**Kick-off: full-size walking humanoid for research labs**

University and company labs that study walking and balance keep asking us for a machine of adult size. They want to write control code, not repair robots. We will build a full-size electric bipedal humanoid with 19 powered axes: five in each leg, four in each arm, one at the waist.

**Targets**
- 150 robots a year. Factory cost €40,000 each; tooling no more than €150,000 in all.
- 1.6 to 2.0 m tall, and at most 600 mm wide with the arms hanging, for lab doors.
- 47 kg, batteries included.
- Carries 30 kg strapped round the torso, and 2 kg at the end of each arm.
- Walks at 1.5 m/s and catches itself when shoved. With the 30 kg on, it squats on both feet until the knees are at a right angle, and rises.
- Dry indoor floors. No cable outside the body.
- One technician changes an arm or a leg in half an hour.

**Must fit**
- Our stock battery pack: 57.6 V nominal, 67.2 V full, 432 Wh, 80 × 98 × 178 mm, 2.7 kg. Carry at least 700 Wh, changed without tools.
- No more than 75 V DC anywhere, the limit of the low-voltage rules.
- A lidar 65 mm square (four M3 on 48 × 36 mm) and a depth camera 90 × 25 × 25 mm (two M3, 45 mm apart), looking ahead and at the floor; two 4 × 4 inch computers.
- The labs' gantry sling. The robot may go limp without power, but must hang safely.
- A radio stop that cuts motor power and leaves the computers running.

**Shop and suppliers**
We have sheet-metal, welding, machining, printing and electronics cells. Within a day's drive there are foundries, forges, moulders, gear makers, grinders, heat treaters, composite shops, extruders and coaters.

**Design reasoning**

## What the joints must hold

My mass sum comes to about 54 kg, so I load the legs with 84 kg, or 824 N. Thigh and shin are 400 mm each. In the right-angle squat the knee stands 400 × cos 45° = 283 mm ahead of the load line.

| Axis | Need, N m | Peak, N m | Motor peak × ratio |
|---|---|---|---|
| Knee | squat 824/2 × 0.283 = 117; all on one leg 233 | 360 | 14.7 × 27.24 = 400 |
| Hip roll | one leg, foot 115 mm outboard: 95 | 220 | 14.7 × 16.24 = 239 |
| Hip pitch | 60 kg at 0.4 m, leaned 30°: 118 | 220 | same |
| Hip yaw, waist | turning only | 220 | same |
| Ankle | shifts the load along the sole | 59 | 3 × 26.8 = 80 |
| Shoulder pitch, roll | 2 kg at 0.62 m, plus the arm (3 kg at 0.3 m): 21 | 75 | same |
| Shoulder yaw, elbow | 2 kg at 0.28 m, plus the forearm (1 kg at 0.15 m): 7; for the yaw, whose axis lies 18.5 mm further off, 7.5 | 18 | 1.2 × 16.76 = 20 |

The difference between the last two columns is left for gear losses and margin. Peak lasts seconds. I count a third of it as rated torque, which gives the knee 120 N m: only 3% above the squat's 117, and on a guess, so the motor's heat has to be worked out. Hip roll and pitch get 73 N m, less than their 95 and 118 on one leg: they hold that for seconds only, and their heating over a long walk must be calculated as well. Of the knee's peak, the controller's 10 kN cap on the rod leaves 10,000 × 0.035 = 350 N m at most, and 272 N m in that squat.

## Where the weight of the drives goes

| Choice | Taken | Rejected, and why |
|---|---|---|
| Knee drive | at the hip, with crank and rod | At the knee: a 2 kg drive adds 2 × 0.4² = 0.32 kg m² to the leg's swing. Belt: 360 N m on a 35 mm radius pulls 10.3 kN, too much for one that fits the 17 mm between the cranks |
| Reducer | two planetary stages, 27:1 at most | 100:1 strain-wave: the rotor's inertia felt at the foot is (100/27)² = 14 times larger, which is bad in a stumble |
| Shoulder pitch drive | inside the torso, tilted 25° | Outside: 55 mm more a side makes 520 mm into 630, over the limit |
| Small covers | sintered nylon | Moulded: every left and right half needs its own tool |

The ankle drive sits 110 mm below the knee for the same reason as the knee drive. The hip stacks yaw upright in the pelvis, roll behind the hip, pitch inboard, and the knee drive in line with pitch.

## Three motors for nineteen axes

Cost settles this. Nine axes share a large motor, six a middle one and four a small one, so we order 1,350, 900 and 600 a year instead of many short runs. Within a size, motor, bearing plate and controller board are the same. Every drive is a cup filled from the front, with a crossed roller bearing at the output and a hollow shaft for the cable.

Standing on one leg, the hip yaw bearing sees about 824 N plus 2 × 95/0.088 = 2.2 kN from tilting. With hip roll and pitch both at their 220 N m peak, 311 N m together, it sees about 8 kN, against 11 kN static; the shock of a landing comes on top and must be measured.

## A knee rod that pulls 25 kN

Crank and shin lug are both 35 mm long and form a parallelogram. The lug is set at 51°, the middle of the −15° to 117° range, so both ends are equally bad: 360/(0.035 × cos 66°) = 25.3 kN.

- **Rod:** 42CrMo4, an H section of 18 × 16 mm. Its shank buckles at π² × 210,000 × 2,404/400² = 31 kN. The 12 × 11 mm necks carry 192 MPa, and the eyes, 3.5 mm thick beside the bearing, 25,300/112 = 226 MPa before bending and notches; their fatigue has to be worked out.
- **Crank:** the rod runs 26 mm outboard of the output bearing's middle. Alone, that bearing would be tipped with 25.3 × 26 = 660 N m. So a second cheek bridges the rod, and its journal runs in the outer thigh.
- **Bearings:** greased needles. The rod's are rated at 30 kN, and the pivot's two at 16 kN each for 12.7 kN.

The ankle's 30 mm crank loads its rod with 59/0.030 = 2.0 kN, and about 2.6 kN at the ends of travel. That suggests 7075. The rod must dip about 6 mm to pass under the shin's floor, and is 13 mm thick there: 2,600 × 6.2/338 + 2,600/156 = 64 MPa, against a fatigue strength of about 160 MPa without notches. Those at its eyes are still to be reckoned with.

## Bones, skin and how they are made

At 150 a year, forging dies and casting patterns for some twenty structural shapes would use up the tooling money. Plate and bar need none.

| Pieces | Material | Process, and what it asks |
|---|---|---|
| Pelvis, brackets, clamps, thighs, shins, feet, arms | 7075-T6 | milled from plate, anodised; thighs and shins split into open halves, most pocket corners R4.2 or more |
| Drive housings, knee coupler | 7075-T6 | turned; housing bores step down from the front |
| Ring nuts | 7075-T6 | turned and threaded from tube |
| Drive caps | 6061-T6 | turned |
| Torso front and back plates | 7075-T6, 3 mm | laser-cut |
| Pack shelves, web, neck, face frame | 6061-T6 | milled |
| Knee rod, cranks, cheeks | 42CrMo4 | milled from heat-treated plate; journals hardened and ground |
| Joint pins | 100Cr6 | turned, hardened, ground |
| Torso and thigh covers | PC-ABS, 2 mm | moulded, drafted; eight tools |
| Calf covers, head cap, toe caps, panels | PA12 | sintered, no tools |
| Soles; hand balls | natural rubber | cut from sheet; moulded |

Motors, gear sets, bearings, packs, computers and sensors are bought.

## Packs, head and wiring

Two packs give 864 Wh. They slide in from the flanks between two shelves and latch. The shelves and a web tie the torso's two plates together. A strapped load reaches those plates through the covers and their screw posts.

The lidar hangs under the crown and the camera slopes 50° down, both on one tray in an open face frame. A 22 × 52 mm opening in the neck takes the sling.

Each limb is one chain of power and data through the hollow shafts. Hip and shoulder pitch turn more than 320°, so there the lead lies in two turns round a fixed spool, like a clock spring. Braking could lift a full pack's 67.2 V past the limit. A chopper therefore switches in a 1.2 Ω resistor above 70 V, which takes 70²/1.2 = 4.1 kW.

## Building it and taking it apart

1. Drives are built and tested on the bench with their outgoing leads threaded.
2. Each leg is finished on the bench. It enters the pelvis from below, is held by two pinch screws, and is connected by two plugs under the yaw drive's cap.
3. The torso frame goes onto the waist, then head, computers, covers and packs.
4. Each finished arm goes on with one four-screw clamp and one plug.

The knee housing's dowel holes are reamed together with its coupler and thigh, so those three stay a marked set.

## Check against the brief

| Target | Verdict |
|---|---|
| 19 axes | met |
| 1.6–2.0 m tall; 600 mm wide | met: 1.79 m; about 520 mm |
| 47 kg | **missed:** about 54 kg estimated; I know no cheap cure for 7 kg: will the buyer accept 54? |
| 30 kg on the torso, squat and rise | to be tested: holding takes 117 of 120 N m rated, and only with both legs loaded alike; rising draws on the peak torque; heat and structure are open |
| 2 kg at each arm's end | **missed:** short holds only; a level forearm needs 7 N m, the elbow's rated torque is 6, and so is that of the shoulder yaw, which bears 7.5 when the upper arm is level too. The load hangs from an M6 thread in the ball core's side, 0.28 m from the elbow's axis, as the round ball alone would hold none. Both drives must grow by 5.5 mm, for motors with 16 mm of iron instead of 10.5: about 6 × 16/10.5 = 9 N m, to be tested for heat; the elbow's would then stand 3.5 mm out of the upper arm, so upper arm and sleeve have to be laid out anew round the two |
| 1.5 m/s, shoves; dry indoor floors | to be tested, with the soles' grip |
| No cable outside | missed in small: leads cross short open gaps, 20 mm at most, into the caps of the hip pitch and shoulder roll drives, and one lead can be seen in the open slot behind each knee; the lidar's and camera's leads lie open in the back of the face frame and at the neck's sides, which need covers that leave the sling free; fixed hoods must close the gaps, and their fixing has to be worked out, as the shoulder's must come off to change an arm; a rubber flap must close the slot, if trials show that the folding knee doesn't pinch it |
| Limb change in half an hour | to be tested; the plugs lie under drive caps, and the leg's cap is close below the torso |
| 700 Wh, no tools | met: 2 × 432 = 864 Wh; the 178 mm packs latch by hand between shelves 179 mm apart |
| 75 V | chopper set at 70 V; to be tested in hard landings |
| Sensors, computers | fit met, the sensors on the brief's hole patterns; view of the floor met: the camera's axis strikes it 1.72/tan 50° = 1.4 m ahead; level view ahead **missed:** camera and head cap hide from the lidar what lies straight ahead and less than about 17° below level; the camera must tilt up, and the cap be cut back, until it sees ahead too; the angle has to be worked out |
| Sling, radio stop | provided; to be tested |
| €40,000; tooling | not costed, which must be done before release; served by three motor sizes, tool-free metal parts and sintered small covers |

Weak spots:

- The ankle's 59 N m moves the loaded robot's support only 59/824 = 72 mm from the ankle on one foot. Beyond that it must step. Whether steps alone catch a shove has to be worked out before release; if not, the ankle needs a stronger drive, though that would weigh down the shin.
- At peak torque at the ends of the knee's range, the rod's needles have a static safety of 30/25.3 = 1.2. The knee's output bearing is estimated at about 1.3, on a rating the supplier must confirm. A failed knee drops the robot, so the controller caps the rod's force at 10 kN (30/10 = 3, the usual least for drawn-cup needles), which leaves 142 N m there and 272 N m in the right-angle squat. It can't cap the shock of a landing, which must be measured.
- The knee's output gear teeth may wear out within some millions of hard steps. This is an estimate, to be tested. Broken teeth would drop the robot, so that test must set when the gears are replaced.
- Waist, hip yaw, hip pitch, shoulder pitch and shoulder yaw have software limits only. A fault could tear a leg's lead and drop the robot; each needs a fixed stop past its range. The stops' places, and buffers for a blow at full speed, have to be worked out.
- With every drive of a leg at rated torque and a fifth of its top speed, the leg's feed carries 24 A. A 25 A fuse could blow at that, and the leg would give way, so the fuse is 30 A (24/30 = 80%). Wires and plugs are still to be tested for it in the torso's heat. Two such legs also put 24 A on each pack's own 30 A fuse, and the other axes come on top: the controller holds each pack's lasting current to 24 A.

The model below doesn't have the longer arm drives, the hoods, cable covers and flap, the free view ahead or the fixed stops yet. It can't be released until all of them are made, the cost and the sums left open above are worked out, the knee gears' life is known and the buyer has answered on the weight.

design.py (build123d, millimetres) builds the pieces and their assembly, and ends with product, the parts list, where each made piece names the folder of its shop programs. Its other words: bodies: what moves as one, the first standing still; joins: how the copies of a body hold; joints: a tree, each at 0 in the pose drawn; loops: pins that close a linkage; couples: gears, screws, belts and cables; order: each copy with the way it comes from, and how far; show: about six seconds of the product at work; carries: the load of its use; yearly: how many are made in a year; spec: the ratings, loads, sizes and flows of such a product; drives: what moves each axis; tools: tool points with their payload; balances: it walks, flies, swims or balances; harnesses: wires and cables with their ends, holds and runs, cut to length; tolerances: datums, sizes and fits that matter, by piece. Part 1 of 5:

FILE: design.py
"""Full-size electric humanoid with 19 axes: five in each leg, four in each arm, one at the waist.

Every link is drawn in its own frame, X forward, Y left, Z up, with the origin on its joint.
A drive is drawn about Z, its output face at z = 0 and its cable notch toward +X.
"""
import math
from bisect import bisect
from dataclasses import dataclass, replace
from functools import cache
from itertools import accumulate

from build123d import *


X, Y, Z = Vector(1, 0, 0), Vector(0, 1, 0), Vector(0, 0, 1)
PITCH = {2: 0.4, 2.5: 0.45, 3: 0.5, 4: 0.7, 5: 0.8, 6: 1.0}
CLEARANCE = {2: 2.3, 2.5: 2.9, 2.9: 3.4, 3: 3.4, 4: 4.5, 5: 5.5, 6: 6.6}
HEADS = {  # diameter, height, key
    "ISO4762": {2: (3.8, 2, 1.5), 2.5: (4.5, 2.5, 2), 3: (5.5, 3, 2.5), 4: (7, 4, 3), 5: (8.5, 5, 4)},
    "ISO7380": {4: (7.6, 2.2, 2.5), 6: (10.5, 3.3, 4)},
    "DIN7984": {5: (8.5, 3.5, 3)},
    "TAPPING": {2.9: (5.5, 2.4, 2)},
}


@dataclass(frozen=True)
class Screws:
    """A set of like screws: the heads bear on the points and look along way; the thread starts grip under them."""
    d: float
    length: float
    grip: float
    way: Vector
    points: list
    kind: str = "ISO4762"


def circle_points(pcd, count, start=0.0, z=0.0):
    turns = [math.radians(start + 360 * k / count) for k in range(count)]
    return [(pcd / 2 * math.cos(t), pcd / 2 * math.sin(t), z) for t in turns]


def polar(radius, angle):
    return radius * math.cos(math.radians(angle)), radius * math.sin(math.radians(angle))


def facing(origin, z_dir, x_dir=None):
    return Location(Plane(origin=origin, x_dir=x_dir, z_dir=z_dir))


# ---------------------------------------------------------------- axes
HIP_Y, HIP_DROP, HIP_FORWARD, LEG_PLANE = 87.5, 174, 39.5, 115
THIGH, SHIN, ANKLE_HEIGHT = 400, 400, 66
SHOULDER_Y, SHOULDER_Z, SHOULDER_TILT = 155, 430, 25
ROLL_OUT, ROLL_DROP, YAW_DROP = 56.5, 16.5, 134
ELBOW_FORWARD, ELBOW_DROP = 18.5, 210
BALL_X, BALL_Z, BALL_R = 278, -14, 33
# The controller's limits, limbs can meet the body inside them: a hanging arm lies on the flank at 10 degrees inward.
RANGES = {  # of the left side, from straight legs, hanging upper arms and level forearms
    "waist": (-135, 135), "hip yaw": (-25, 25), "hip roll": (-25, 25), "hip pitch": (-180, 145), "knee": (-15, 117), "ankle": (-50, 30),
    "shoulder pitch": (-164, 164), "shoulder roll": (-19, 178), "shoulder yaw": (-74, 255), "elbow": (-72, 150),
}
LEAN = 4  # forward, which brings the weight over the middle of the soles
POSE = {
    "waist": 2.5,
    "left hip yaw": 0, "left hip roll": 4.5, "left hip pitch": -16, "left knee": 21, "left ankle": -9,
    "right hip yaw": -16, "right hip roll": 3, "right hip pitch": -19.5, "right knee": 31.5, "right ankle": -16,
    "left shoulder pitch": 2.5, "left shoulder roll": 4.5, "left shoulder yaw": -9, "left elbow": 42,
    "right shoulder pitch": -2, "right shoulder roll": -7.5, "right shoulder yaw": 7, "right elbow": 42,
}

# ---------------------------------------------------------------- fits
SLIP, EASY, PRESS, SPLIT, SEAM, LEAD_IN = 0.04, 0.15, 0.03, 0.5, 0.4, 0.5
PIN_STRAIN, SHRINK = 0.003, 0.09  # interference of the pins, and of the ankle drive in the warmed shin
CUP_IN_ALLOY, CUP_IN_STEEL = 0.03, 0.02  # undersize of the seats of steel rings: R6 in aluminium, N6 in steel
RACEWAY, NEEDLE_CIRCLE, END_PLAY = 0.005, 0.025, 0.05  # pins h5 under size, fitted needles F7 over size, and the play at a thrust washer
# An outer leg half goes over two fits only. Each half has both bored in one clamping, to 0.02, and their two plays take up twice that.
LOCATING, FOLLOWING = 0.02, 0.07  # play of the one pin that locates a half, and of a pin that must follow it
AXLE_PROUD = 0.25  # an axle ends so far beyond the floor of its end washer's recess
RACE_PLAY = 0.03  # an output bearing's rings are clamped by their faces, and have this play in both seats
CORNER = 4.2  # inside corners of pockets, for an 8 mm cutter
PEG_HOLE = 7.5
SHELL, DRAFT = 2, math.tan(math.radians(0.7))  # wall of the covers, and the draft of their posts
RIM_LEAN = 3.5  # of the rims at which cavity and core shut on each other
SHUT_OFF = math.tan(math.radians(RIM_LEAN))


# ---------------------------------------------------------------- drives
@dataclass(frozen=True)
class Core:
    """Axial stack and rotor shaft, shared by the drives of one length."""
    name: str
    nose: float  # output face above the housing
    pilot: float  # how deep the carrier sits in its link
    race_top: float
    race_bottom: float
    gear_bottom: float
    plate_bottom: float
    floor: float
    back: float
    end: float
    cap_floor: float
    pitch: float  # of the retainer's thread
    bearing: tuple  # name, bore, inner ring, outside, width
    spacer: float  # between the rotor's two bearings
    magnets: float  # thickness of the rotor's magnets and yoke
    tube: tuple  # outside, bore
    faces: tuple  # tooth widths of the input and the output stage
    key: tuple  # cross pins through housing and ring gear: diameter, length, height, count
    screw: float  # of cap and board
    screw_angles: tuple  # of the board's screws
    notch: float  # width of the cable notch
    cap_step: float  # round the cap's end, for the heads of its screws
    terminal: tuple  # of the stator: diameter, pitch
    disc: tuple  # nonius disc of the output encoder: outside, pole pairs, radius of its sensor
    ring: tuple  # magnet ring of the rotor encoder: bore, outside; its sensor lies under the outer edge
    bush: float  # hole in the board for the cable bush
    plug_hole: float  # in the link, wide enough for the plug of the drive's lead


@dataclass(frozen=True)
class Drive:
    name: str
    size: str  # drives of one size share motor, bearing plate, collar and board
    core: Core
    d: float
    race: tuple  # crossed roller bearing: bore, outside
    seal: tuple
    stages: tuple  # input and output: module, teeth of the sun, teeth of the ring
    stator: tuple  # outside, bore
    bolts: tuple  # output face: thread, pitch circle, count, depth
    dowel: float
    cap_screws: int
    motor: tuple  # peak N m, and the phase current's amplitude that gives it, A
    hollow: tuple  # in the carrier's face: diameter, depth
    planet_pin: tuple  # diameter, and depth in the carrier
    grams: tuple  # stator, output bearing
    rating: float  # static, of the output bearing, kN
    front: str  # drives of one front share output bearing and retainer
    nut: float  # thread of the lock nut on the carrier; the bearing passes over it to its seat

    @property
    def gear_seat(self):
        return self.stator[0] + (1 if self.size == "Small" else 2)

    @property
    def ratio(self):
        return round(math.prod(1 + ring / sun for _, sun, ring in self.stages), 2)

    @property
    def pitch_circles(self):
        return [(module * sun, module * ring) for module, sun, ring in self.stages]

    @property
    def pilot_d(self):
        return self.nut - 1


LEG_CORE = Core(
    "Leg", 3, 2, -8, -16, -30, -31.5, -58, -61, -74.5, 1, 1, ("6803", 17, 19.9, 26, 5), spacer=7, magnets=3.8, tube=(14, 13), faces=(3.1, 7.5), key=(5, 6, -23, 6),
    screw=2.5, screw_angles=(22, 158, 230, 310), notch=17, cap_step=3, terminal=(3, 21.7), disc=(30, 32, 11.25), ring=(34, 41), bush=16, plug_hole=20,
)
ARM_CORE = Core(
    "Arm", 2.5, 1.5, -6.5, -11.5, -21.5, -23, -38.5, -41.5, -55, 1.5, 0.75, ("6801", 12, 14.9, 21, 5), spacer=0, magnets=2.8, tube=(8, 7), faces=(2.1, 4.5), key=(3, 6, -16, 3),
    screw=2, screw_angles=(40, 220), notch=9, cap_step=2, terminal=(1.2, 4), disc=(23, 16, 8.2), ring=(25.5, 30.5), bush=9, plug_hole=14,
)
WIDER = 3  # the ankle's output bearing is so much wider, and all behind it lies so much deeper
ANKLE_CORE = replace(ARM_CORE, key=(3, 6, -20, 3), **{level: getattr(ARM_CORE, level) - WIDER for level in ("race_bottom", "gear_bottom", "plate_bottom", "floor", "back", "end")})
KNEE_WIDER = 2  # the knee's output bearing is so much wider toward the front, where its lock nut takes the room of a pilot: dowels centre the crank
KNEE_CORE = replace(LEG_CORE, nose=LEG_CORE.nose - KNEE_WIDER, pilot=LEG_CORE.pilot - KNEE_WIDER, race_top=LEG_CORE.race_top + KNEE_WIDER)
# The windings reach the axes' speeds on 57.6 V: 0.13 N m/A and 381 rad/s in the large motor, 0.2 and 249 in the middle one, 0.14 and 353 in the small one.
# At peak the air gaps shear with 75, 62 and 56 kPa, and the knee's output teeth bear 1990 MPa on the flank and 1190 at the root.
HIP = Drive("Hip", "Large", LEG_CORE, 104, (80, 96), (84, 92), ((0.5, 42, 178), (1, 40, 84)), (94, 76), (5, 60, 8, 11), 6, 4, (14.7, 111), (48, 14), (10, 12), (360, 125), 11, "Large", 75)
# The knee's output bearing shares the rod's force with the crank's journal. It has the sizes of ISO 15, series 18, and is ordered with the reducer.
KNEE = replace(
    HIP, name="Knee", core=KNEE_CORE, d=107, race=(80, 100), stages=(HIP.stages[0], (1, 20, 84)), bolts=(5, 60, 8, 15), dowel=8, hollow=(28, 14), planet_pin=(14, 12),
    grams=(360, 200), rating=25, front="Knee",
)
MIDDLE = Drive("Middle", "Middle", ARM_CORE, 78, (60, 71), (63, 68), ((0.3, 50, 218), (0.75, 20, 80)), (69, 54), (4, 46, 6, 9), 5, 4, (3, 15), (26, 10), (6, 9), (115, 38), 4.1, "Middle", 56)
# The ankle's rod pushes with 2 to 2.6 kN, 21.5 mm outside the bearing's middle: a static safety of 2.7 to 2.1.
ANKLE = replace(MIDDLE, name="Ankle", core=ANKLE_CORE, race=(60, 76), hollow=(26, 10 + WIDER), grams=(115, 95), rating=8.7, front="Ankle")
SMALL = Drive("Small", "Small", ARM_CORE, 58, (40, 51), (43, 48), ((0.3, 50, 150), (0.6, 21, 67)), (50, 36), (3, 28, 6, 8), 3.5, 4, (1.2, 8.5), (16, 10), (4, 4), (70, 27), 2.8, "Small", 38)
SPIGOT, PAD, BOARD, AIR_GAP, END_TURNS, FLAT = 1.5, 0.4, 1.6, 0.4, 2.5, 0.5
SLOTS, POLE_PAIRS, PLANETS, GEAR_GAP = 24, 14, 4, 0.3
SPIDER = 1.5  # the plate on the second sun that carries the input planets' pins
KNEE_SHIFT = 0.3  # profile shift of the knee's hollow second sun, which thickens its rim; planets and ring give it back
SENSOR, SENSOR_GAP, RING_WIDTH, DISC_WIDTH = 0.9, 0.4, 4, 2  # height of the encoder chips under the board, and their distance from the magnets
THERMISTOR = (0.6, 2.4, -65)  # leads of the one in the winding: diameter, pitch, angle
GEAR_RIM, KEY_PLAY = 2.7, 0.1  # modules of ring gear left between tooth roots and a cross pin's hole; the pin's play in that hole
SNAP_RING = (0.8, 0.7, 0.6, 1.65)  # ahead of the rotor's bearings: wall before its groove, the groove's width and depth, its own radial width
CLAMP_RELIEF = (0.4, 7)  # a clamped housing is so much thinner, from its nose to so far behind the output bearing, whose seat then closes by 0.01 at most
ANKLE_NOSE = (83, -17.5)  # diameter, and its shoulder
FREE_SHANK = 5  # the knee carrier's threads begin so deep, which gives its screws length to stretch
# The knee's carrier is ordered with its dowel holes bored in one clamping with the planets' pins, within 0.02 of their places.
CRANK_DOWELS, CRANK_DOWEL_DEPTH = [p[:2] for p in circle_points(56, 4, 45)], 12  # with no friction, torque and rod shear each with 140 MPa at most
BUSH_NOSE = 3  # reaches into the tube
BUSH_BORES = {  # the waist's only guides the trunk, which fills two fifths of it
    "waist": 12, "hip yaw": 5, "hip roll": 5, "knee": 3.5, "shoulder roll": 3, "shoulder yaw": 3,
}
SPOOLS = {  # these axes turn 325 degrees, which two turns of their lead take up like a clock spring: bore, drum, radius and height of the eye, top, stem, lid
    "hip pitch": (5.8, 15, (16, -9.3), 7, 12.4, 34), "shoulder pitch": (3.7, 11, (9, -4.5), 9, 5.85, None),
}
HOLDERS = {  # a spool's square tail: across its flats, corner radius; width of the plug's way; the two screws of the board that the holder shares, and the arcs before and after each foot
    "hip pitch": (10, 2.6, 17, {0: ([(10, 7.5, -2)], [(10, 11, 4), (2, 10, -2)]), 2: ([(-10.5, -6, -2)], [])}),
    "shoulder pitch": (5.5, 1.7, 8.4, {0: ([(11, 7.2, -2)], [(8, 10, 3), (1.5, 7.7, -2)]), 1: ([(-7, -5, -2)], [(0, -5.5, 3.5)])}),
}
HOLDER, HOLDER_ARM, TAIL_PLAY = 5, 2.2, 0.1  # the holder's height on the board; thickness of its arms, which bridge the board's parts
SET_SCREW, PLUG_WAY = (2, 3), -1.8  # on a flat of the tail; the outlet's plug is pushed in from there
SPOOL_EYES = {"hip pitch": -45, "shoulder pitch": 180}  # from the cable notch; so the eye lies under the coil's other hold when the limb hangs
XT60_LEGS, LEG_RELIEF = ((15.4, 3.6), (9.4, 6.75)), (5.5, 2)  # pins and tabs behind the socket's mouth and beside it; the hollow under each
COLLAR_PITCH, SPANNER_SLOT = 0.75, (5, 1)
CAP_CROWN = (84, 0.5)  # the last of the steps on a hip cap: diameter, height
CAP_BUSH = (18, 15)  # round the trunk in the waist's cap: hole, bore
KEY_PROUD = 2  # the first cross pin is longer, and keys the drive in its clamp
COUPLER_FACE, COUPLER_FLOOR, COUPLER_FLANGE, COUPLER_CIRCLE = -81, -73.5, (117, 6), 111
COIL_TIE, TIE_GROOVE = 135, 1.5  # angle of the hole for the cable tie in the coupler, and depth of its groove
SERVICE_LOOP = 45  # how far the knee drive stands off its coupler while it is plugged
KNEE_FLANGE, KNEE_FLANGE_CIRCLE = (126, -19.5, -13), 116  # diameter, from, to
COUPLER_SCREWS = Screws(3, 12, 6, -Z, circle_points(COUPLER_CIRCLE, 10, 0, LEG_CORE.back + SPIGOT - COUPLER_FLANGE[1]))
COUPLER_DOWELS = [p[:2] for p in circle_points(COUPLER_CIRCLE, 5, 18)]  # 3 mm; the hip's 220 N m shears them with 112 MPa
KNEE_FLANGE_DOWELS = [p[:2] for p in circle_points(KNEE_FLANGE_CIRCLE, 4, 45)]  # 5 mm; hip and knee together, 580 N m, with 127 MPa

# ---------------------------------------------------------------- pelvis and hips
YAW_FACE, ROLL_FACE, PITCH_FACE = 90, -32, 19  # output faces, from the crossing of yaw and roll axes
PELVIS_R, PELVIS_END, PELVIS_BOTTOM, PELVIS_TOP, PELVIS_CEILING, WAIST_BOSS = 64, 149, -79, -22, -31, 90
PELVIS_BROW = (53.5, 56, 50, -8)  # rises between the yaw drives: x of its back and of its crest's front, half width, z
PELVIS_RIDGE = [(PELVIS_R, 102, -27), (32, PELVIS_END, -58)]  # falls across each front corner
PELVIS_PLAN = [*[corner[:2] for corner in PELVIS_RIDGE], (-24, PELVIS_END), (-PELVIS_R, 109)]
PELVIS_FACETS = [  # three corners of each, anticlockwise from outside: under the ridge, over it, on the side, and the one that clears the spread thigh
    (PELVIS_RIDGE[0], (PELVIS_R, 84, PELVIS_BOTTOM), PELVIS_RIDGE[1]), (*PELVIS_RIDGE, (31, 136, PELVIS_TOP)),
    ((31, 136, PELVIS_TOP), PELVIS_RIDGE[1], (-6, PELVIS_END, PELVIS_TOP)), ((0, 130, PELVIS_BOTTOM), (-20, PELVIS_END, -66), (20, PELVIS_END, -66)),
]
HIP_ARCH = ((46, 116), 116, 78, -58)  # over each hip: centre, span at the foot and at the crown, z of the crown
PINCH_SLIT = (97, 100.2)  # behind each yaw drive, from y to y
PELVIS_SEAM = (80, 81.6)  # down the front, ahead of each yaw drive, from y to y; it is engraved
PELVIS_SCREWS = Screws(5, 16, 9, Y, [(-57.5, PINCH_SLIT[0] + 9, z) for z in (-58, -36)])
PAN = 1.5
PAN_SCREWS = Screws(3, 8, PAN, -Z, [(x, 0, PELVIS_BOTTOM - PAN) for x in (-57, 52)])
ANCHOR_HALF, ANCHOR_TIE, TRUNK = 5, PELVIS_CEILING - 9, 7.8  # the legs' trunk is tied under the pelvis's ceiling
ANCHOR_SCREWS = Screws(3, 10, 4, -Z, [(x, 0, PELVIS_CEILING - 4) for x in (-40, -29)])
PELVIS_POINT = (56, 32, 16)  # between the hips: from x, half width, drop
HIP_BAND = dict(drive=HIP, wall=5.5, reach=63, lug=10, front=-10, rear=-36, screw=4, spread=58)
HUB_D, HUB = 88, 13.5  # the links' flanges on the large drives
HOOD_END, HOOD_WIDTH, HOOD_GROOVE = -104, 22, 70  # cable hood over the roll drive

# ---------------------------------------------------------------- thigh
THIGH_HALF, THIGH_WALL, THIGH_FLOOR, THIGH_CHEEK, THIGH_EDGE = 28, 3.5, 25.3, 18.5, 4
KNEE_NOSE, NOSE_END, SHIN_LEDGE = 56, -435, -46.3  # the nose runs round the knee's axis down to its end, which meets the shin's ledge about two degrees past the range
KNEE_STOP = RANGES["knee"][1] + 0.5  # the folded shin lies flat on the end of the thigh's back wall, before the rod can touch the axle
THIGH_ARCS = [(0, 0, 66), (-136, -150, -120), (-216, -290, -200), (0, -THIGH, 26), (38, -430, 8), (0, -THIGH, KNEE_NOSE)]
KNEE_CHEEK = 40  # the cheeks are solid up to so far above the axle
THIGH_BOSSES = [(0, 60), (-60, 0), (60, 0), (58, -70), (56, -150), (54, -230), (52, -305), (-10, -165), (-10, -245)]
THIGH_SCREWS = Screws(4, 16, 8, Y, [(x, 8, z) for x, z in THIGH_BOSSES])
KNEE_FACE = PITCH_FACE - COUPLER_FACE - LEG_PLANE
KNEE_FLANGE_SCREWS = Screws(4, 12, 6, Y, [(x, 6 - THIGH_HALF, z) for x, z, _ in circle_points(KNEE_FLANGE_CIRCLE, 8, 22.5)])
# At 360 N m the knee rod carries 10.3 kN where the crank stands square, 16.3 kN in the straight leg and 25.3 kN at both ends of the range.
KNEE_CRANK, KNEE_LUG_ANGLE, KNEE_ROD_Y, KNEE_LUG, KNEE_EYE = 35, 51, (-8, 8), 15, 16
ROD_NECK, ROD_SHANK = (12, 11, 52), (18, 3.5, 2.5)  # width, thickness, length; width, flange, web
CHEEK_Y, CHEEK_DOWEL, CRANK_THICK = (KNEE_ROD_Y[1] + SPLIT, 15.5), CRANK_DOWELS[1], 4  # outboard web of the knee crank
# The knee runs on greased needles; 25.3 kN in the rod load each bearing of the pivot with 12.7 kN, and the crank's journal with 12.
KNEE_NEEDLES, ROD_NEEDLES, ANKLE_NEEDLES = (15, 21, 12, 16), (18, 24, 16, 30), (10, 14, 10, 10)  # bore, outside, width, static rating in kN
JOURNAL_HUB, JOURNAL_RIB = KNEE_NEEDLES[1] + 9, (14, 4)  # in the outer thigh: diameter; width of its ribs at the hub and at the wall
JOURNAL_RIB_ENDS = [THIGH_BOSSES[0], (64, -54), (-46, -56)]
ROD_PIN_END = 14
KNEE_THRUST, ANKLE_THRUST = (30, 1.5), (18, 1)  # washers: outside, thickness
KNEE_END, ANKLE_END = (18, 1.6), (12, 1)  # heads and end washers of the axles: diameter, thickness
KNEE_SLOT = (11, -352, -348)  # in the front of the thigh: half width, from z, to z
THIGH_ROWS = [  # z, back, front, inboard, outboard, fullness, widest line
    (-330, -27, 63, -32.5, 32.5, 6.2, 0), (-270, -28, 66, -36, 35, 4.6, 0), (-180, -46, 71, -42, 39, 3.4, 0),
    (-95, -60, 74, -41, 41, 3.6, 0), (-35, -70, 73, -37, 41, 4.6, 0), (72, -72, 72, -37, 40, 5, 0),
]
THIGH_ENDS, THIGH_SEAM = dict(end=(72, "z")), [(-SEAM, -62), (-9, -47.7, 25), (-90, -7)]
SEAM_STEP = (0, 0, 0, 0.9, 1.3, 1.3)  # under its seam the inner cover lies so much deeper, row by row
THIGH_RIM = [(-160, -317), (18, -317, 40), (108, -359), (-160, -359)]  # what is cut from the covers' lower edge, behind the knee
THIGH_PEGS = [(36, -110), (34, -250)]
THIGH_COVER_SCREWS = Screws(2.9, 9.5, SHELL, -Y, [(-27, -SHELL, -140), (-22.5, -SHELL, -225)], "TAPPING")

# ---------------------------------------------------------------- shin and foot
SHIN_HALF, SHIN_FLOOR, SHIN_BACK, SHIN_EDGE, KEEL_HALF = 18, 15, 18, 2, 10
NOSE_NOTCH = [(31, SHIN_LEDGE + 6, 6), (70, SHIN_LEDGE + 3.1, 3.1), (60, -13, 3.1)]  # for the thigh's nose; its root lies under the calf covers
KNEE_FORK, ANKLE_FORK = KNEE_ROD_Y[1] + SPLIT, KEEL_HALF + ANKLE_THRUST[1] + END_PLAY
KNEE_GAP = SHIN_HALF - KNEE_NEEDLES[2]
ANKLE_DRIVE, ANKLE_FACE = (-8, -110), 15
SHIN_ARCS = [
    (*polar(KNEE_CRANK, KNEE_LUG_ANGLE), KNEE_LUG), (0, 0, SHIN_BACK), (-SHIN_BACK - 20, -50, -20), (*ANKLE_DRIVE, 46), (-42, -180, -30),
    (0, -SHIN, 13), (38, -402, 10), (341, -240, -300), (4, -25, 40),
]
SHIN_BOSSES = [(-7.5, -205), (-7.5, -275), (-8, -345), (37, -195), (38, -275), (41, -345)]
SHIN_SCREWS = Screws(3, 20, 13, Y, [(x, 13, z) for x, z in [*SHIN_BOSSES, (37, -84)]])
ANKLE_CRANK, ANKLE_LUG_ANGLE, ANKLE_CRANK_THICK = 30, -10, 6.5
ANKLE_CRANK_LUG = 21  # the crank has its full thickness only so far round its pin
ANKLE_ROD_Y, ANKLE_EYE, ANKLE_EYE_THICK, ANKLE_EYE_FLAT = 26, 11, 7, 20  # each eye lies square to its pin, and is flat so far from it
ANKLE_SHANK = [(-33, 0.8, 10), (-47, 1.3, 8.5), (-117, -6.2, 13), (-200, 0, 10), (-245, 0, 9)]  # z, its middle outboard of the line between the balls, thickness
ANKLE_ROD_WIDTH, ANKLE_ROD_NECK = 12, (7, -37, -60)  # the neck passes a screw's head on the crank: width, z, z of its end
ANKLE_ROD_BLEND, ANKLE_ROD_FLARE = (40, 20), 27  # radii of its edges and of its flanks; it widens over so much to the lower eye
ROD_WAY = (4, 30, 32.8, -246)  # the ankle rod's way into the outer shin: back, front at the drive and at its end
ROD_RECESS = (16.8, -300)  # the way runs on as a recess in the shin's floor: y of its bottom, z of its end
ANKLE_ROD = math.hypot(ANKLE_DRIVE[0], SHIN + ANKLE_DRIVE[1])
ROD_END, ROD_END_LIP = (8, 13, 16, 8, 5), 14.5  # GE8: bore, ball, outside, widths
FOOT_PIN_HEAD, FOOT_SLOT = (11, 1), 4.3
CALF_ROWS = [
    (-245, -17, 46, -22, 22, 6, 0), (-200, -31, 48, -34, 30, 4.5, 0), (-150, -52, 50, -48.5, 36, 5, 0), (-110, -60, 50, -50, 37, 5.5, 0),
    (-70, -55, 50, -48.5, 37, 5, 0), (-35, -42, 51, -40, 35.5, 6, 0), (10, -20, 52, -35, 35, 8, 0),
]
CALF_PAD, CALF_PAD_RISE = [(8, -34, 16), (31, -78, 60), (29, -234, 8), (-3, -234, 8), (-47, -118, 90), (-36, -34, 24)], 1  # raised on both flanks
CALF_RIM = [(-160, -30), (-28, -11, 40), (26, 11, 24), (45, -31, 8), (160, -31)]  # the cheeks rise beside the knee and fall to the nose
CALF_MOUTH = [(-160, -118), (-20, -44), (34, -46, 20), (48, -31.5, 4), (160, -31.5)]  # between the cheeks
CALF_PEGS = [(26, -58), (36.5, -172)]
CALF_COVER_SCREWS = Screws(2.9, 9.5, SHELL, -Y, [(-28, -SHELL, -58), (-22, -SHELL, -184)], "TAPPING")
FOOT_TOP, SOLE = -46, 8
KEEL_WEB, KEEL_WINDOW = 3.5, (18, (14, -26))
KEEL_FIELD = [(-56, -44), (84, -44), (44, -23), (-3, -23), (-14, -10)]  # sunk into both flanks of the keel
HEEL, TOE = (-68, 0, 20), (144, 0, 46)
FOOT_ARCS = [HEEL, (40, -97, -80), TOE, (40, 97, -80)]
TOE_ROWS = [(66, -17, 17, FOOT_TOP, -26), (95, -29, 29, FOOT_TOP, -31), (125, -42, 42, FOOT_TOP, -33), (189, -45, 45, FOOT_TOP, -34)]

# ---------------------------------------------------------------- torso
FRAME_HALF, FRAME_SHEET = 50, 3
FRAME_OUT = FRAME_HALF + FRAME_SHEET
FRAME_CORNERS = [(60, 74, 8), (66, 10, 2), (92, 10, 4), (106, 76, 20), (106, 325, 20), (134, 385, 8), (128, 412, 4), (70, 425, 20), (42, 498, 4)]
SHELF_Z, SHELF, SHELF_HALF, RAIL = (86, 265), 6, 106, 5  # floor and roof of the battery bays
WEB, WEB_POST, WEB_STRUT = 8, 11, 9
NECK_Z, NECK_PLATE = 498, 10
PACK = (80, 98, 178)  # depth, length, height: 4 x 8 cells 21700
PACK_Y, PACK_Z, PACK_CORNER, LATCH = 24, SHELF_Z[0], 2, 2.5
PACK_INLET, INLET_PLAY = (16, 10, 22), 0.6  # half width, from z, to z
PACK_PAD, PACK_PAD_X = (6, 70, 1.5), 34  # foam strips under the roof, squeezed by a third
TORSO_ROWS = [  # z, back, front, half width, fullness
    (4, -68, 68, 126, 4), (60, -73, 76, 128, 4), (150, -80, 86, 130, 3.9), (220, -88, 93, 136, 3.7), (275, -100, 101, 148, 3.6), (340, -108, 106, 160, 3.7),
    (400, -108, 104, 164, 3.6), (455, -100, 93, 159, 3.2), (498, -86, 76, 136, 2.7), (528, -72, 61, 92, 2.3), (556, -62, 48, 62, 2.1),
]
CHEST_Z, CHEST_SEAM_X, FLANK_Y, FLANK_WALL = 268, -5.5, 114, 2.5  # the shoulder seam lies on the widest line
FLANK = [  # the opening between front and back covers, from the waist to the armhole
    (-42, -10), (20, -10), (20, 40, 30), (46, 82, 40), (48, 258, 30), (18, 296, 30), (18, 358, 30), (54, 394, 40), (54, 499, 48),
    (CHEST_SEAM_X, 503), (-58, 499, 48), (-58, 280, 200), (-46, 140, 200),
]
CREASES, CREASE = {True: [(0, 280, 334)], False: [(y, 20, 108) for y in (-72, 72)]}, (3, 0.5)  # of chest and belly: y, from z, to z; their width and depth
COLLAR = [(-210, 564.5), (-45, 554.5, 40), (99, 506), (210, 500), (210, 640), (-210, 640)]
CHEST_SCREWS = Screws(2.9, 13, FRAME_SHEET, -X, [(FRAME_HALF, s * y, z) for s in (1, -1) for y, z in ((92, 312), (30, 470))], "TAPPING")
BELLY_SCREWS = Screws(2.9, 13, FRAME_SHEET, -X, [(FRAME_HALF, s * y, z) for s in (1, -1) for y, z in ((60, 102), (90, 205))], "TAPPING")
BACK_SCREWS = Screws(3, 8, 4, -X, [(-FRAME_OUT - 4, s * y, z) for s in (1, -1) for y, z in ((98, 335), (30, 452))])
LOIN_SCREWS = Screws(3, 8, 4, -X, [(-FRAME_OUT - 4, s * y, z) for s in (1, -1) for y, z in ((80, 60), (92, 240))])
FLANK_SCREWS = Screws(2.5, 16, FLANK_Y + FLANK_WALL - SHELF_HALF, Y, [(x, FLANK_Y + FLANK_WALL, z) for z in (SHELF_Z[0] - SHELF / 2, SHELF_Z[1] + SHELF / 2) for x in (-24, 24)])
COMPUTER, COMPUTER_Z, COMPUTER_HOLES = (104, 102, 30), (248, 376), (95, 90.4)  # 4 x 4 inch board pattern
MAIN_BOARD, MAIN_BOARD_Z, STANDOFF = (150, 120), 345, 6
MAIN_BOARD_HOLES = [(-70, 55), (-70, -55), (0, 55), (0, -47), (70, 55), (70, -55)]
MAIN_SOCKETS = {  # J1 onward: plug, mouth and the way it faces, on the board
    "left pack": ("XT60", (-36, -60), (0, -1)), "right pack": ("XT60", (36, -60), (0, -1)),
    "left leg": ("XT60", (-17, -60), (0, -1)), "right leg": ("XT60", (17, -60), (0, -1)), "waist": ("XT60", (55, -60), (0, -1)),
    "left arm": ("Micro-Fit 2x2", (-74, -20), (-1, 0)), "right arm": ("Micro-Fit 2x2", (74, -20), (1, 0)),
    "computer 1": ("Micro-Fit 2x1", (-32, 59), (0, 1)), "computer 2": ("Micro-Fit 2x1", (32, 59), (0, 1)), "usb": ("JST GH 3", (-16, 59), (0, 1)),
    "inertial unit": ("JST GH 4", (74, -42), (1, 0)), "stop receiver": ("JST GH 5", (-56, -59), (0, -1)),
    "lidar": ("JST XH 2", (15, 59), (0, 1)), "brake resistor": ("XT60", (-75, -42.5), (-1, 0)), "thermal switch": ("JST GH 2", (-50, 59), (0, 1)),
    "left leg bus": ("JST GH 2", (-4, -59), (0, -1)), "right leg bus": ("JST GH 2", (4, -59), (0, -1)), "waist bus": ("JST GH 2", (74, -32.5), (1, 0)),
}
MAIN_FUSES = {  # amps, and the peg of the holder on the board
    "left pack": (30, (-36, -30)), "right pack": (30, (36, -30)), "left leg": (30, (-17, -30)), "right leg": (30, (17, -30)),
    "waist": (20, (52, -30)), "left arm": (10, (-44, -20)), "right arm": (10, (44, -20)), "brake resistor": (20, (-52, -30)),
}

# ---------------------------------------------------------------- head
HEAD_ROWS = [  # z, half width, back, front, fullness in front; cap and face hoop share this skin
    (545, 21, 20, 100, 5), (553, 32, 10, 103, 5), (566, 42, 0, 107, 4.6), (590, 54, -14, 113, 4), (620, 62.5, -28, 119, 3.6),
    (650, 65, -38, 121.5, 3.3), (678, 65, -41, 122, 3.2), (748, 65, -41, 122, 3),
]
HEAD_WIDEST, HEAD_BACK = 50, 2.2  # x of the widest line, and the fullness behind it
HEAD_ENDS = dict(end=(64, "dome"))
FACE_X, TEMPLE = (68, 92), (46, 97)  # back and front of the hoop's bars, and of their ends under the cap
FACE_TOP, CHIN_Z, BROW_Z, PEAK_Z = 672, HEAD_ROWS[0][0], 684, 668
HEAD_SIDE = [  # seen from the side, the cap's rim sweeps down into the hoop
    (-60, 799), (-60, 684), (36, 679, 30), (FACE_X[0], 648, 50), (FACE_X[0], 535), (FACE_X[1], 549, 5), (FACE_X[1], PEAK_Z, 8), (140, PEAK_Z), (140, 799),
]
FACE_OPENING = {  # at the hoop's back and front, so that the chin is a scoop: half width and z of its floor, half width between the bars
    FACE_X[0]: (32, 572, 52), FACE_X[1]: (30, 555, 56),
}
CHEEK_BEND, JAW_BEND = (618, 90), 24  # z and radius; radius
FACE_GROOVE = (2.8, 9, 6, 577)  # for a cable: from and to so far outside the opening, depth, z of its end
NECK_HALF, NECK_WEB = 28, 11
TENON = (12, CHIN_Z + 7, CHIN_Z + 15)  # of the neck, in the chin: length, from z, to z
NECK_SCREWS = Screws(5, 20, NECK_PLATE, -Z, [(x, y, NECK_Z - NECK_PLATE) for x in (-6, 14) for y in (-18, 18)])
CHIN_SCREWS = Screws(4, 10, 3, -Z, [(FACE_X[0] + TENON[0] / 2, y, TENON[1] - 3) for y in (-5, 5)])
LIDAR_X, LIDAR_TOP, LIDAR_HALF, TRAY = 25, 723, 32.5, 3
LIDAR_SOCKET, LIDAR_OUTLET = facing((LIDAR_HALF, 0, -14), X, Y), (30, 0, 21)  # M12 x 1, and where the cable leaves its angled plug
CAMERA_SOCKET, CAMERA_OUTLET = facing((-6, -45, 0), -Y, -X), (14, 0, 6.5)  # USB-C, likewise
CAMERA = Pos(84, 0, 684) * Rot(0, 50, 0)
TRAY_SCREWS = Screws(3, 12, 5, Z, [(79, y, FACE_TOP + 5) for y in (-57, 57)])
LIDAR_SCREWS = Screws(3, 6, TRAY, Z, [(LIDAR_X + x, y, LIDAR_TOP + TRAY) for x in (-24, 24) for y in (-18, 18)])  # Livox MID-360 pattern
CAMERA_SCREWS = Screws(3, 6, TRAY, -X, [(-12.5 - TRAY, y, 0) for y in (-22.5, 22.5)])  # RealSense D435i pattern
HEAD_CAP_SCREWS = Screws(2.9, 9.5, TRAY, -Z, [(LIDAR_X, y, 705) for y in (-43, 43)], "TAPPING")

# ---------------------------------------------------------------- arm
SHOULDER_FACE, ARM_ROLL_FACE, ARM_YAW_FACE, ELBOW_FACE = -12.5, 16, -2, 25
SHOULDER_BAND = dict(drive=MIDDLE, wall=6, reach=49.5, lug=9, front=-12, rear=-40, screw=4, spread=44.5)
SHOULDER_HUB_D, SHOULDER_HUB = 66, 14
COIL_ROOM = (35, 10)  # in the saddle's hub: diameter, depth
SADDLE_FACES = (ARM_ROLL_FACE + SHOULDER_BAND["rear"] - 1, ARM_ROLL_FACE + SHOULDER_BAND["front"] + 1)
SLEEVE_R, SLEEVE_CORNER, SLEEVE_TOP, SLEEVE_LUG = 35, 28, -72, (47, 9, -122, -86)  # lug: reach, thickness, from, to
SLEEVE_BOTTOM, SLEEVE_NOTCH = ARM_YAW_FACE - YAW_DROP + ARM_CORE.nose, (14, 2.5)  # notch in the front: half width, height
SLEEVE_SCREWS = Screws(4, 12, 5.5, -X, [(-5, y, z) for y in (-41, 41) for z in (-113, -95)])
RIB_CAP_D, RIB_CAP_X = 55, (26, 45)
RIB_CAP_SCREWS = Screws(2.5, 16, 11, X, [(RIB_CAP_X[0] + 11, y, 7) for y in (-13, 13)])
UPPER_ARM_ROWS = [
    (-209.5, -19.5, 56.5, -32, 22, 5, 0), (-186, -23, 51, -31, 21.5, 5, 0), (-160, -23.5, 33, -28, 21.5, 4.2, 0), (-125, -23, 24, -24, 23.5, 3.2, 0),
    (-60, -25, 24, -24, 25, 2.8, 0), (-20, -27, 27, -27, 27, 2.2, 0), (-0.5, -28, 28, -28, 28, 2, 0),
]
ARM_COVER = (12, -170, -16)  # above y; the hollow under it: from z, to z
ARM_COVER_SCREWS = Screws(2.5, 8, 3, Y, [(x, ARM_COVER[0] + 3, z) for x, z in ((-20, -40), (20, -40), (-19, -112), (19.5, -112))])
ELBOW_R, ELBOW_ROUND, ELBOW_PLATE = 38, (14, 11), 36  # the drum, the radii of its two edges, and the forearm's plate
ELBOW_SIDE, ELBOW_INLET = ELBOW_FACE - ARM_CORE.nose, ELBOW_FACE - 48.3  # y of the drive's front, and of the floor of the way to its cable notch
ELBOW_SWELL = (-19, -184, 14, 40, 0.2, 11)  # x and z of its peak, its reach across and along the arm, lean, height
BAND_LAND = (38, 36)  # the band's screws go in through two flats, so far below level and from the axis
DRIVER_HOLE = 6  # from the elbow's seat up to each screw of the yaw output
ELBOW_SCREWS = Screws(3, 16, 10, -Z, [(ELBOW_FORWARD + x, y, -ELBOW_DROP - 9.5) for x in (-32, 32) for y in (-15, 0)])
FOREARM_ROWS = [  # x, top, bottom (downward), inner, outer, fullness, widest line
    (-ELBOW_PLATE, -ELBOW_PLATE, ELBOW_PLATE, -22, 36, (3.4, 3), 21), (25, -27, 36, -22, 36, (3.4, 3), 19), (70, -15, 38, -22, 33.5, (3, 3), 10),
    (130, -10, 38, -22, 27, (2.7, 2.7), 3), (220, -9, 37, -22, 23, (2.4, 2.4), 2), (256, -10, 38, -24, 24, (2, 2), 2),
]
FOREARM_COVER = (-2, 240)  # below y, up to x
ELBOW_CAP = (44, ELBOW_FACE + 4, 1.5, 0.1)  # flush over the elbow's screws: diameter, y of its seat, wall, and the oversize of its slit skirt
WRIST_X, BALL_CORE = 256, (34, 34)
BALL_SEAM, BALL_DIMPLES = 0.7, ((0, 6, 8, 3), (42, 8, 7, 2))  # depth; each ring's latitude and count, and its dimples' diameter and depth
BALL_SCREWS = Screws(3, 30, 23, X, [(WRIST_X + 23, y, BALL_Z + z) for y, z, _ in circle_points(22, 4, 45)])


# ================================================================ lofted bodies
def section(x, y0, y1, z0, z1, n, mid, slope, side, warp):
    """The outline across X at x: y0 to y1 wide at height mid, z0 to z1 high. n: 2 an ellipse, 3 full, 6 nearly square; (above, below) if they differ. Both halves lean in from mid by slope, the draft."""
    y, half, edges = (y0 + y1) / 2, (y1 - y0) / 2, []
    for high, power in zip((z1 - mid, z0 - mid), n if isinstance(n, tuple) else (n, n)):
        if abs(high) < 1e-6:
            edges.append(Edge.make_line((x, y1, mid), (x, y0, mid)))
            continue
        lean = min(slope * abs(high), 0.6 * half)
        turns = [k * math.pi / 400 for k in range(401)]
        rise = [abs(math.sin(t)) ** (2 / power) if 0 < k < 400 else 0 for k, t in enumerate(turns)]
        fine = [Vector(x, y + (half - lean * r) * math.copysign(abs(math.cos(t)) ** (2 / power), math.cos(t)), mid + high * r) for t, r in zip(turns, rise)]
        run = [0, *accumulate((b - a).length for a, b in zip(fine, fine[1:]))]
        spots = [(bisect(run, s := run[-1] * k / 12) - 1, s) for k in range(1, 12)]
        points = [fine[0], *(fine[i] + (fine[i + 1] - fine[i]) * ((s - run[i]) / (run[i + 1] - run[i])) for i, s in spots), fine[-1]]
        ways = [Vector(0, -lean, way * high).normalized() * (run[-1] / 12) for way in (1, -1)]
        edges.append(Edge.make_spline([warp(p) for p in points], ways, parameters=list(range(13)), scale=False))
    return Wire([edges[side < 0], Edge.make_line((x, y0, mid), (x, y1, mid))] if side else edges)


def rounded(s, depth, how):
    """Rows that close the end s over depth: a "dome", a barrel about "y" or "z" (which narrows at its tip, for draft), or "flat" with an edge of that radius."""
    x, y0, y1, z0, z1, n, mid = s
    y, out = (y0 + y1) / 2, []
    for f in (0.12, 0.2, 0.3, 0.4, 0.5, 0.6, 0.7, 0.8, 0.87, 0.93, 0.97, 0.99, 1):
        fy, fz = {"dome": (f, f), "y": (1, f), "z": (f, 1 - (1 - f) ** 4 * 1.3), "flat": (1, 1)}[how]
        edge = abs(depth) * (1 - f) * (how == "flat")
        out.append((x + depth * (1 - math.sqrt(1 - f * f)), y + (y0 - y) * fy + edge, y + (y1 - y) * fy - edge, mid + (z0 - mid) * fz + edge, mid + (z1 - mid) * fz - edge, n, mid))
    return out

def even(rows):
    """Rows at even steps, on curves that pass through the given ones and never overshoot them: a loft through uneven sections bulges."""
    flat = [(*r[:5], *(r[5] if isinstance(r[5], tuple) else (r[5], r[5])), r[6]) for r in rows]
    steps = [math.hypot(b[0] - a[0], max(abs(v - u) for u, v in zip(a[1:5], b[1:5]))) for a, b in zip(flat, flat[1:])]
    rates = [[(v - u) / h for u, v in zip(a, b)] for a, b, h in zip(flat, flat[1:], steps)]
    slopes = [rates[0], *([2 * p * q / (p + q) if p * q > 0 else 0 for p, q in zip(a, b)] for a, b in zip(rates, rates[1:])), rates[-1]]
    out, count = [], min(max(round(sum(steps) / 15), 20), 40)
    for i in range(count):
        s, k = i * sum(steps) / (count - 1), 0
        while k < len(steps) - 1 and s > steps[k]:
            s, k = s - steps[k], k + 1
        t, h = s / steps[k], steps[k]
        r = [(1 + 2 * t) * (1 - t) ** 2 * a + t * (1 - t) ** 2 * h * p + t * t * (3 - 2 * t) * b + t * t * (t - 1) * h * q for a, b, p, q in zip(flat[k], flat[k + 1], slopes[k], slopes[k + 1])]
        out.append((*r[:5], (r[5], r[6]), r[7]))
    return out


def laid(rows, wall, start, end, past):
    rows = [(*r[:5], r[5] if len(r) > 5 else 2.5, r[6] if len(r) > 6 else (r[3] + r[4]) / 2) for r in rows]
    if wall:
        slope = lambda k, i: (rows[min(k + 1, len(rows) - 1)][i] - rows[max(k - 1, 0)][i]) / (rows[min(k + 1, len(rows) - 1)][0] - rows[max(k - 1, 0)][0])
        rows = [(r[0], *(r[i] + wall * math.hypot(1, slope(k, i)) * (1 if i % 2 else -1) for i in range(1, 5)), *r[5:]) for k, r in enumerate(rows)]
    for way, how in ((1, start), (-1, end)):
        first, rest = (rows[0], rows[1:]) if way > 0 else (rows[-1], rows[-2::-1])
        first = (first[0] + way * (wall if how else -past * bool(wall)), *first[1:])
        rows = ((rounded(first, way * max(how[0] - wall, 1), how[1]) if how else [first]) + rest)[::way]
    return even(rows)


def body(rows, wall=0.0, start=None, end=None, side=0, past=1.0, draft=1.5, at=Plane.XY, warp=Vector):
    """A smooth solid along X through rows (x, y0, y1, z0, z1, n, mid); n and mid may be left off; mid = z0 (a flat bottom) is for solid bodies with square or dome ends only.
    start, end: (depth, "dome", "y", "z" or "flat") closes that end inside the first or last x, round or with an edge radius, and the next row lies further in than depth; None cuts it square and leaves it open.
    With wall: the room inside, which runs past an open end. side: 1 or -1 gives only what lies above or below mid; a room then reaches 1 past it, so that a half shell is the one less the other. at: where X, Y and Z lie. warp: moves the sections' points."""
    rows = [(*r[:6], r[6] - side * bool(wall)) for r in laid(rows, wall, start, end, past)]
    near = [(rows[max(k - 1, 0)], rows[min(k + 1, len(rows) - 1)]) for k in range(len(rows))]
    steep = [min(math.hypot(1, max(abs(b[1] - a[1]), abs(b[2] - a[2])) / (b[0] - a[0])), 4) for a, b in near]
    return Solid.make_loft([at * section(*r, math.tan(math.radians(draft)) * s, side, warp) for r, s in zip(rows, steep)])


# ---------------------------------------------------------------- self-adhesive cable clips
CLIP, CLIP_WALL, LEG_BUNDLE, ARM_BUNDLE = 8, 1, 5.5, 3.5
PITCH_GROOVE, SHOULDER_GROOVE = ROLL_FACE - HIP_FORWARD + 5, SHOULDER_FACE + 5.5  # floors of the saddles' cable grooves
CLIPS = {  # bundle, foot, away from the wall, along the cable, and the way in where that is not straight
    "Back plate": [*[(LEG_BUNDLE, (-FRAME_HALF, y, 186), X, -Z) for y in (11, -11)], (LEG_BUNDLE, (-FRAME_OUT, -33, 186), -X, -Z), (LEG_BUNDLE, (-FRAME_OUT, -11, 106), -X, -Z)],
    "Yaw bracket": [(LEG_BUNDLE, (-56, 0, HOOD_GROOVE), -Z, -X)],
    "Pitch saddle": [(LEG_BUNDLE, (PITCH_GROOVE, -22, 0), X, -Y)],
    "Left inner thigh": [(ARM_BUNDLE, foot, Y, -Z) for foot in ((-8, KNEE_FLANGE_SCREWS.points[0][1], -68), (3, -THIGH_FLOOR, -180), (1, -THIGH_FLOOR, -285))],
    "Left shoulder saddle": [(ARM_BUNDLE, (0, SHOULDER_FACE + COIL_ROOM[1], 12.5), -Y, -X)],
    "Shoulder bracket": [(ARM_BUNDLE, (SLEEVE_R - 3.5, 0, -62), -X, -Z)],
    "Upper arm": [(ARM_BUNDLE, (16, 0, -115), -X, -Z, Y * 80)],
}
CLIPS |= {f"Right {piece}": [(d, (x, -y, z), -way, along) for d, (x, y, z), way, along in CLIPS[f"Left {piece}"]] for piece in ("inner thigh", "shoulder saddle")}

UPRIGHT = Plane(origin=(0, 0, 0), x_dir=Z, z_dir=Y)
LENGTHWISE = Plane(origin=(0, 0, 0), x_dir=X, z_dir=Y)


def elbow_swell(p):
    """Raises the upper arm's side to the forearm's plate, behind the way of the folded forearm."""
    (z, x, y), (x0, z0, wide, long, lean, rise) = p, ELBOW_SWELL
    bell = math.exp(-((x - x0 - lean * (z - z0)) / wide) ** 2 - ((z - z0) / long) ** 2)
    return Vector(z, x, y + rise * bell * max(y, 0) / ELBOW_SIDE)


@cache
def skin(name, wall=0.0):
    """The outer body of a link or cover, or with wall the room inside it."""
    rows, ends, plane, crease = {
        "torso": ([(z, back, front, -half, half, n, 0) for z, back, front, half, n in TORSO_ROWS], {}, UPRIGHT, 2.5),
        "head": ([(z, -half, half, back, front, (n, HEAD_BACK), HEAD_WIDEST) for z, half, back, front, n in HEAD_ROWS], HEAD_ENDS, Plane(origin=(0, 0, 0), x_dir=Z, z_dir=X), 0),
        "thigh": (THIGH_ROWS, THIGH_ENDS, UPRIGHT, 1.5),
        "inner thigh": ([(z, back + d, front - d, inner + d, outer - d, *more) for (z, back, front, inner, outer, *more), d in zip(THIGH_ROWS, SEAM_STEP)], THIGH_ENDS, UPRIGHT, 1.5),
        "calf": (CALF_ROWS, {}, UPRIGHT, 1.5),
        "upper arm": (UPPER_ARM_ROWS, dict(warp=elbow_swell), UPRIGHT, 1.5),
        "forearm": (FOREARM_ROWS, dict(start=(ELBOW_PLATE, "z")), LENGTHWISE, 0),
        "toe": ([(*row, 2.6, FOOT_TOP) for row in TOE_ROWS], dict(end=(45, "dome")), Plane.XY, 0),
    }[name]
    return body(rows, wall, draft=crease, at=plane, **ends)


# ================================================================ sketches and features
SKETCH_PLANES = {"x": (Plane.YZ, X), "y": (Plane.XZ, Y), "z": (Plane.XY, Z)}
FAR = 900


def outline(*corners):
    """A polygon; a third number rounds that corner."""
    with BuildSketch() as sketch:
        with BuildLine():
            Polyline(*[c[:2] for c in corners], close=True)
        make_face()
        for u, v, radius in (c for c in corners if len(c) > 2):
            fillet(sketch.vertices().sort_by_distance((u, v, 0))[0], radius)
    return sketch.sketch


def both_sides(*corners):
    """An outline that is symmetric about its upright axis, from the corners of its right half."""
    return outline(*corners, *[(-c[0], *c[1:]) for c in reversed(corners)])


def box(u0, u1, v0, v1, radius=0):
    return outline(*[(*c, radius) if radius else c for c in ((u0, v0), (u1, v0), (u1, v1), (u0, v1))])


def discs(d, *centres):
    with BuildSketch() as sketch:
        with Locations(*(centres or [(0, 0)])):
            Circle(d / 2)
    return sketch.sketch


def wrap(arcs, inset=0.0):
    """Arcs (u, v, radius) joined by tangents, anticlockwise; a negative radius is a hollow."""
    arcs = [(Vector(u, v), r - inset) for u, v, r in arcs]
    normals = [math.atan2((b - a).Y, (b - a).X) - math.acos((ra - rb) / (b - a).length) for (a, ra), (b, rb) in zip(arcs, arcs[1:] + arcs[:1])]

    def on(arc, angle):
        return arc[0] + Vector(math.cos(angle), math.sin(angle)) * arc[1]

    with BuildSketch() as sketch:
        with BuildLine():
            for k, arc in enumerate(arcs):
                sweep = (normals[k] - normals[k - 1]) % math.copysign(math.tau, arc[1])
                ThreePointArc(on(arc, normals[k - 1]), on(arc, normals[k - 1] + sweep / 2), on(arc, normals[k]))
                Line(on(arc, normals[k]), on(arcs[(k + 1) % len(arcs)], normals[k]))
        make_face()
    return sketch.sketch


def pocket(region, *islands, radius=CORNER):
    """The region less its islands, with the cutter's radius in the corners where they meet."""
    with BuildSketch() as sketch:
        add(region)
        for island in islands:
            add(island, mode=Mode.SUBTRACT)
        drawn = [Vector(v) for shape in (region, *islands) for v in shape.vertices()]
        edges = sketch.edges()

        def sharp(vertex):
            a, b = [e.tangent_at(t) for e in edges for t in (0, 1) if (e.position_at(t) - Vector(vertex)).length < 1e-4]
            return a.cross(b).length > 0.02 and all((Vector(vertex) - p).length > 1e-4 for p in drawn)

        fillet([v for v in sketch.vertices() if sharp(v)], radius)
    return sketch.sketch


def pad(sketch, axis, start=-FAR, end=FAR, mode=Mode.ADD):
    """Extrudes a sketch along an axis. Its coordinates are the other two: y, z or x, z or x, y."""
    plane, way = SKETCH_PLANES[axis]
    return extrude(Pos(way * min(start, end)) * (plane * sketch), abs(end - start), dir=way, mode=mode)


def cut(sketch, axis, start=-FAR, end=FAR):
    pad(sketch, axis, start, end, Mode.SUBTRACT)


def trim(sketch, axis, start=-FAR, end=FAR):
    pad(sketch, axis, start, end, Mode.INTERSECT)


def turn(profile, places=(Location(),), mode=Mode.ADD):
    """Revolves a profile of (diameter, z) about the Z axis of each place; a third number rounds that corner."""
    solid = revolve(Plane.XZ * outline(*[(d / 2, *more) for d, *more in profile]), Axis.Z, mode=Mode.PRIVATE)
    add([place * solid for place in places], mode=mode)


def sleeve(bore, outside, z0, z1, edge=0.0):
    """The profile of a ring or pin, its outer edges chamfered."""
    rim = [(outside - 2 * edge, z0), (outside, z0 + edge), (outside, z1 - edge), (outside - 2 * edge, z1)] if edge else [(outside, z0), (outside, z1)]
    return [(bore, z0), *rim, (bore, z1)]


def drill_point(d, z):
    return [(d, z), (0, z - d / 2 / math.tan(math.radians(59)))]


def drill(d, depth, way, *points):
    """Drilled holes from points on a face that looks along way."""
    turn([(0, 0), (d, 0), *drill_point(d, -depth)], [facing(p, way) for p in points], Mode.SUBTRACT)


def seats(screws):
    return [facing(p, screws.way) for p in screws.points]


def clear(screws, counterbore=0.0):
    """Clearance holes, counterbored so far above the heads' seats."""
    hole, head = CLEARANCE[screws.d], HEADS[screws.kind][screws.d][0] + 0.5
    top = [(0, counterbore), (head, counterbore), (head, 0)] if counterbore else [(0, 0)]
    turn([*top, (hole, 0), (hole, -screws.grip), (0, -screws.grip)], seats(screws), Mode.SUBTRACT)


def tap(screws, through=0.0):
    """Tapped holes: blind, or through so much metal. Thread-forming screws get a pilot hole."""
    d, top = screws.d, -screws.grip
    if screws.kind == "TAPPING":
        profile = sleeve(0, 2.3, -screws.length - 1, top)
    elif through:
        profile = sleeve(0, d, top - through, top + SPLIT)
    else:
        core, end = d - PITCH[d], -screws.length - 2 * PITCH[d]
        profile = [(0, top), (d, top), (d, end), (core, end), *drill_point(core, end - 2 * PITCH[d])]
    turn(profile, seats(screws), Mode.SUBTRACT)


def moved(screws, place):
    return replace(screws, way=direction(place, screws.way), points=[point(place, p) for p in screws.points])


def point(place, p):
    return (place * Pos(Vector(p))).position


def direction(place, way):
    return point(place, way) - place.position


def flip(v, side):
    """A point or direction of the left side, on the given side."""
    v = Vector(v)
    return Vector(v.X, side * v.Y, v.Z)


def sided(screws, side):
    return replace(screws, way=flip(screws.way, side), points=[flip(p, side) for p in screws.points])


def mirrored(left):
    with BuildPart() as part:
        add(left.mirror(Plane.XZ))
    return part.part


def rim(part, axis, index):
    """The outer edges of a part's first or last face along an axis."""
    return part.faces().filter_by(axis).sort_by(axis)[index].outer_wire().edges()


# ================================================================ drives
def bolt_points(drive, z=0.0):
    _, pcd, count, _ = drive.bolts
    return circle_points(pcd, count, 180 / count, z)


def output_screws(drive, length):
    d, _, _, depth = drive.bolts
    grip = length - depth + 2
    return Screws(d, length, grip, Z, bolt_points(drive, grip))


def output_seat(name, counterbore=40.0, cable=0.0):
    """What a link has where it sits on a drive: pilot recess, bolt circle, dowel hole, and a cable hole so deep."""
    drive, origin, way, across, length = OUTPUTS[name]
    place, d, pilot = facing(origin, way, across), drive.pilot_d, drive.core.pilot
    if pilot:
        turn([(0, -pilot), (d + 2 * LEAD_IN, -pilot), (d, LEAD_IN - pilot), (d, 0), (0, 0)], [place], Mode.SUBTRACT)
    clear(moved(output_screws(drive, length), place), counterbore)
    if drive is not KNEE:
        drill(drive.dowel, 6.5, -way, point(place, (-drive.bolts[1] / 2, 0, 0)))
    if cable:
        turn(sleeve(0, drive.core.plug_hole, 0, cable), [place], Mode.SUBTRACT)
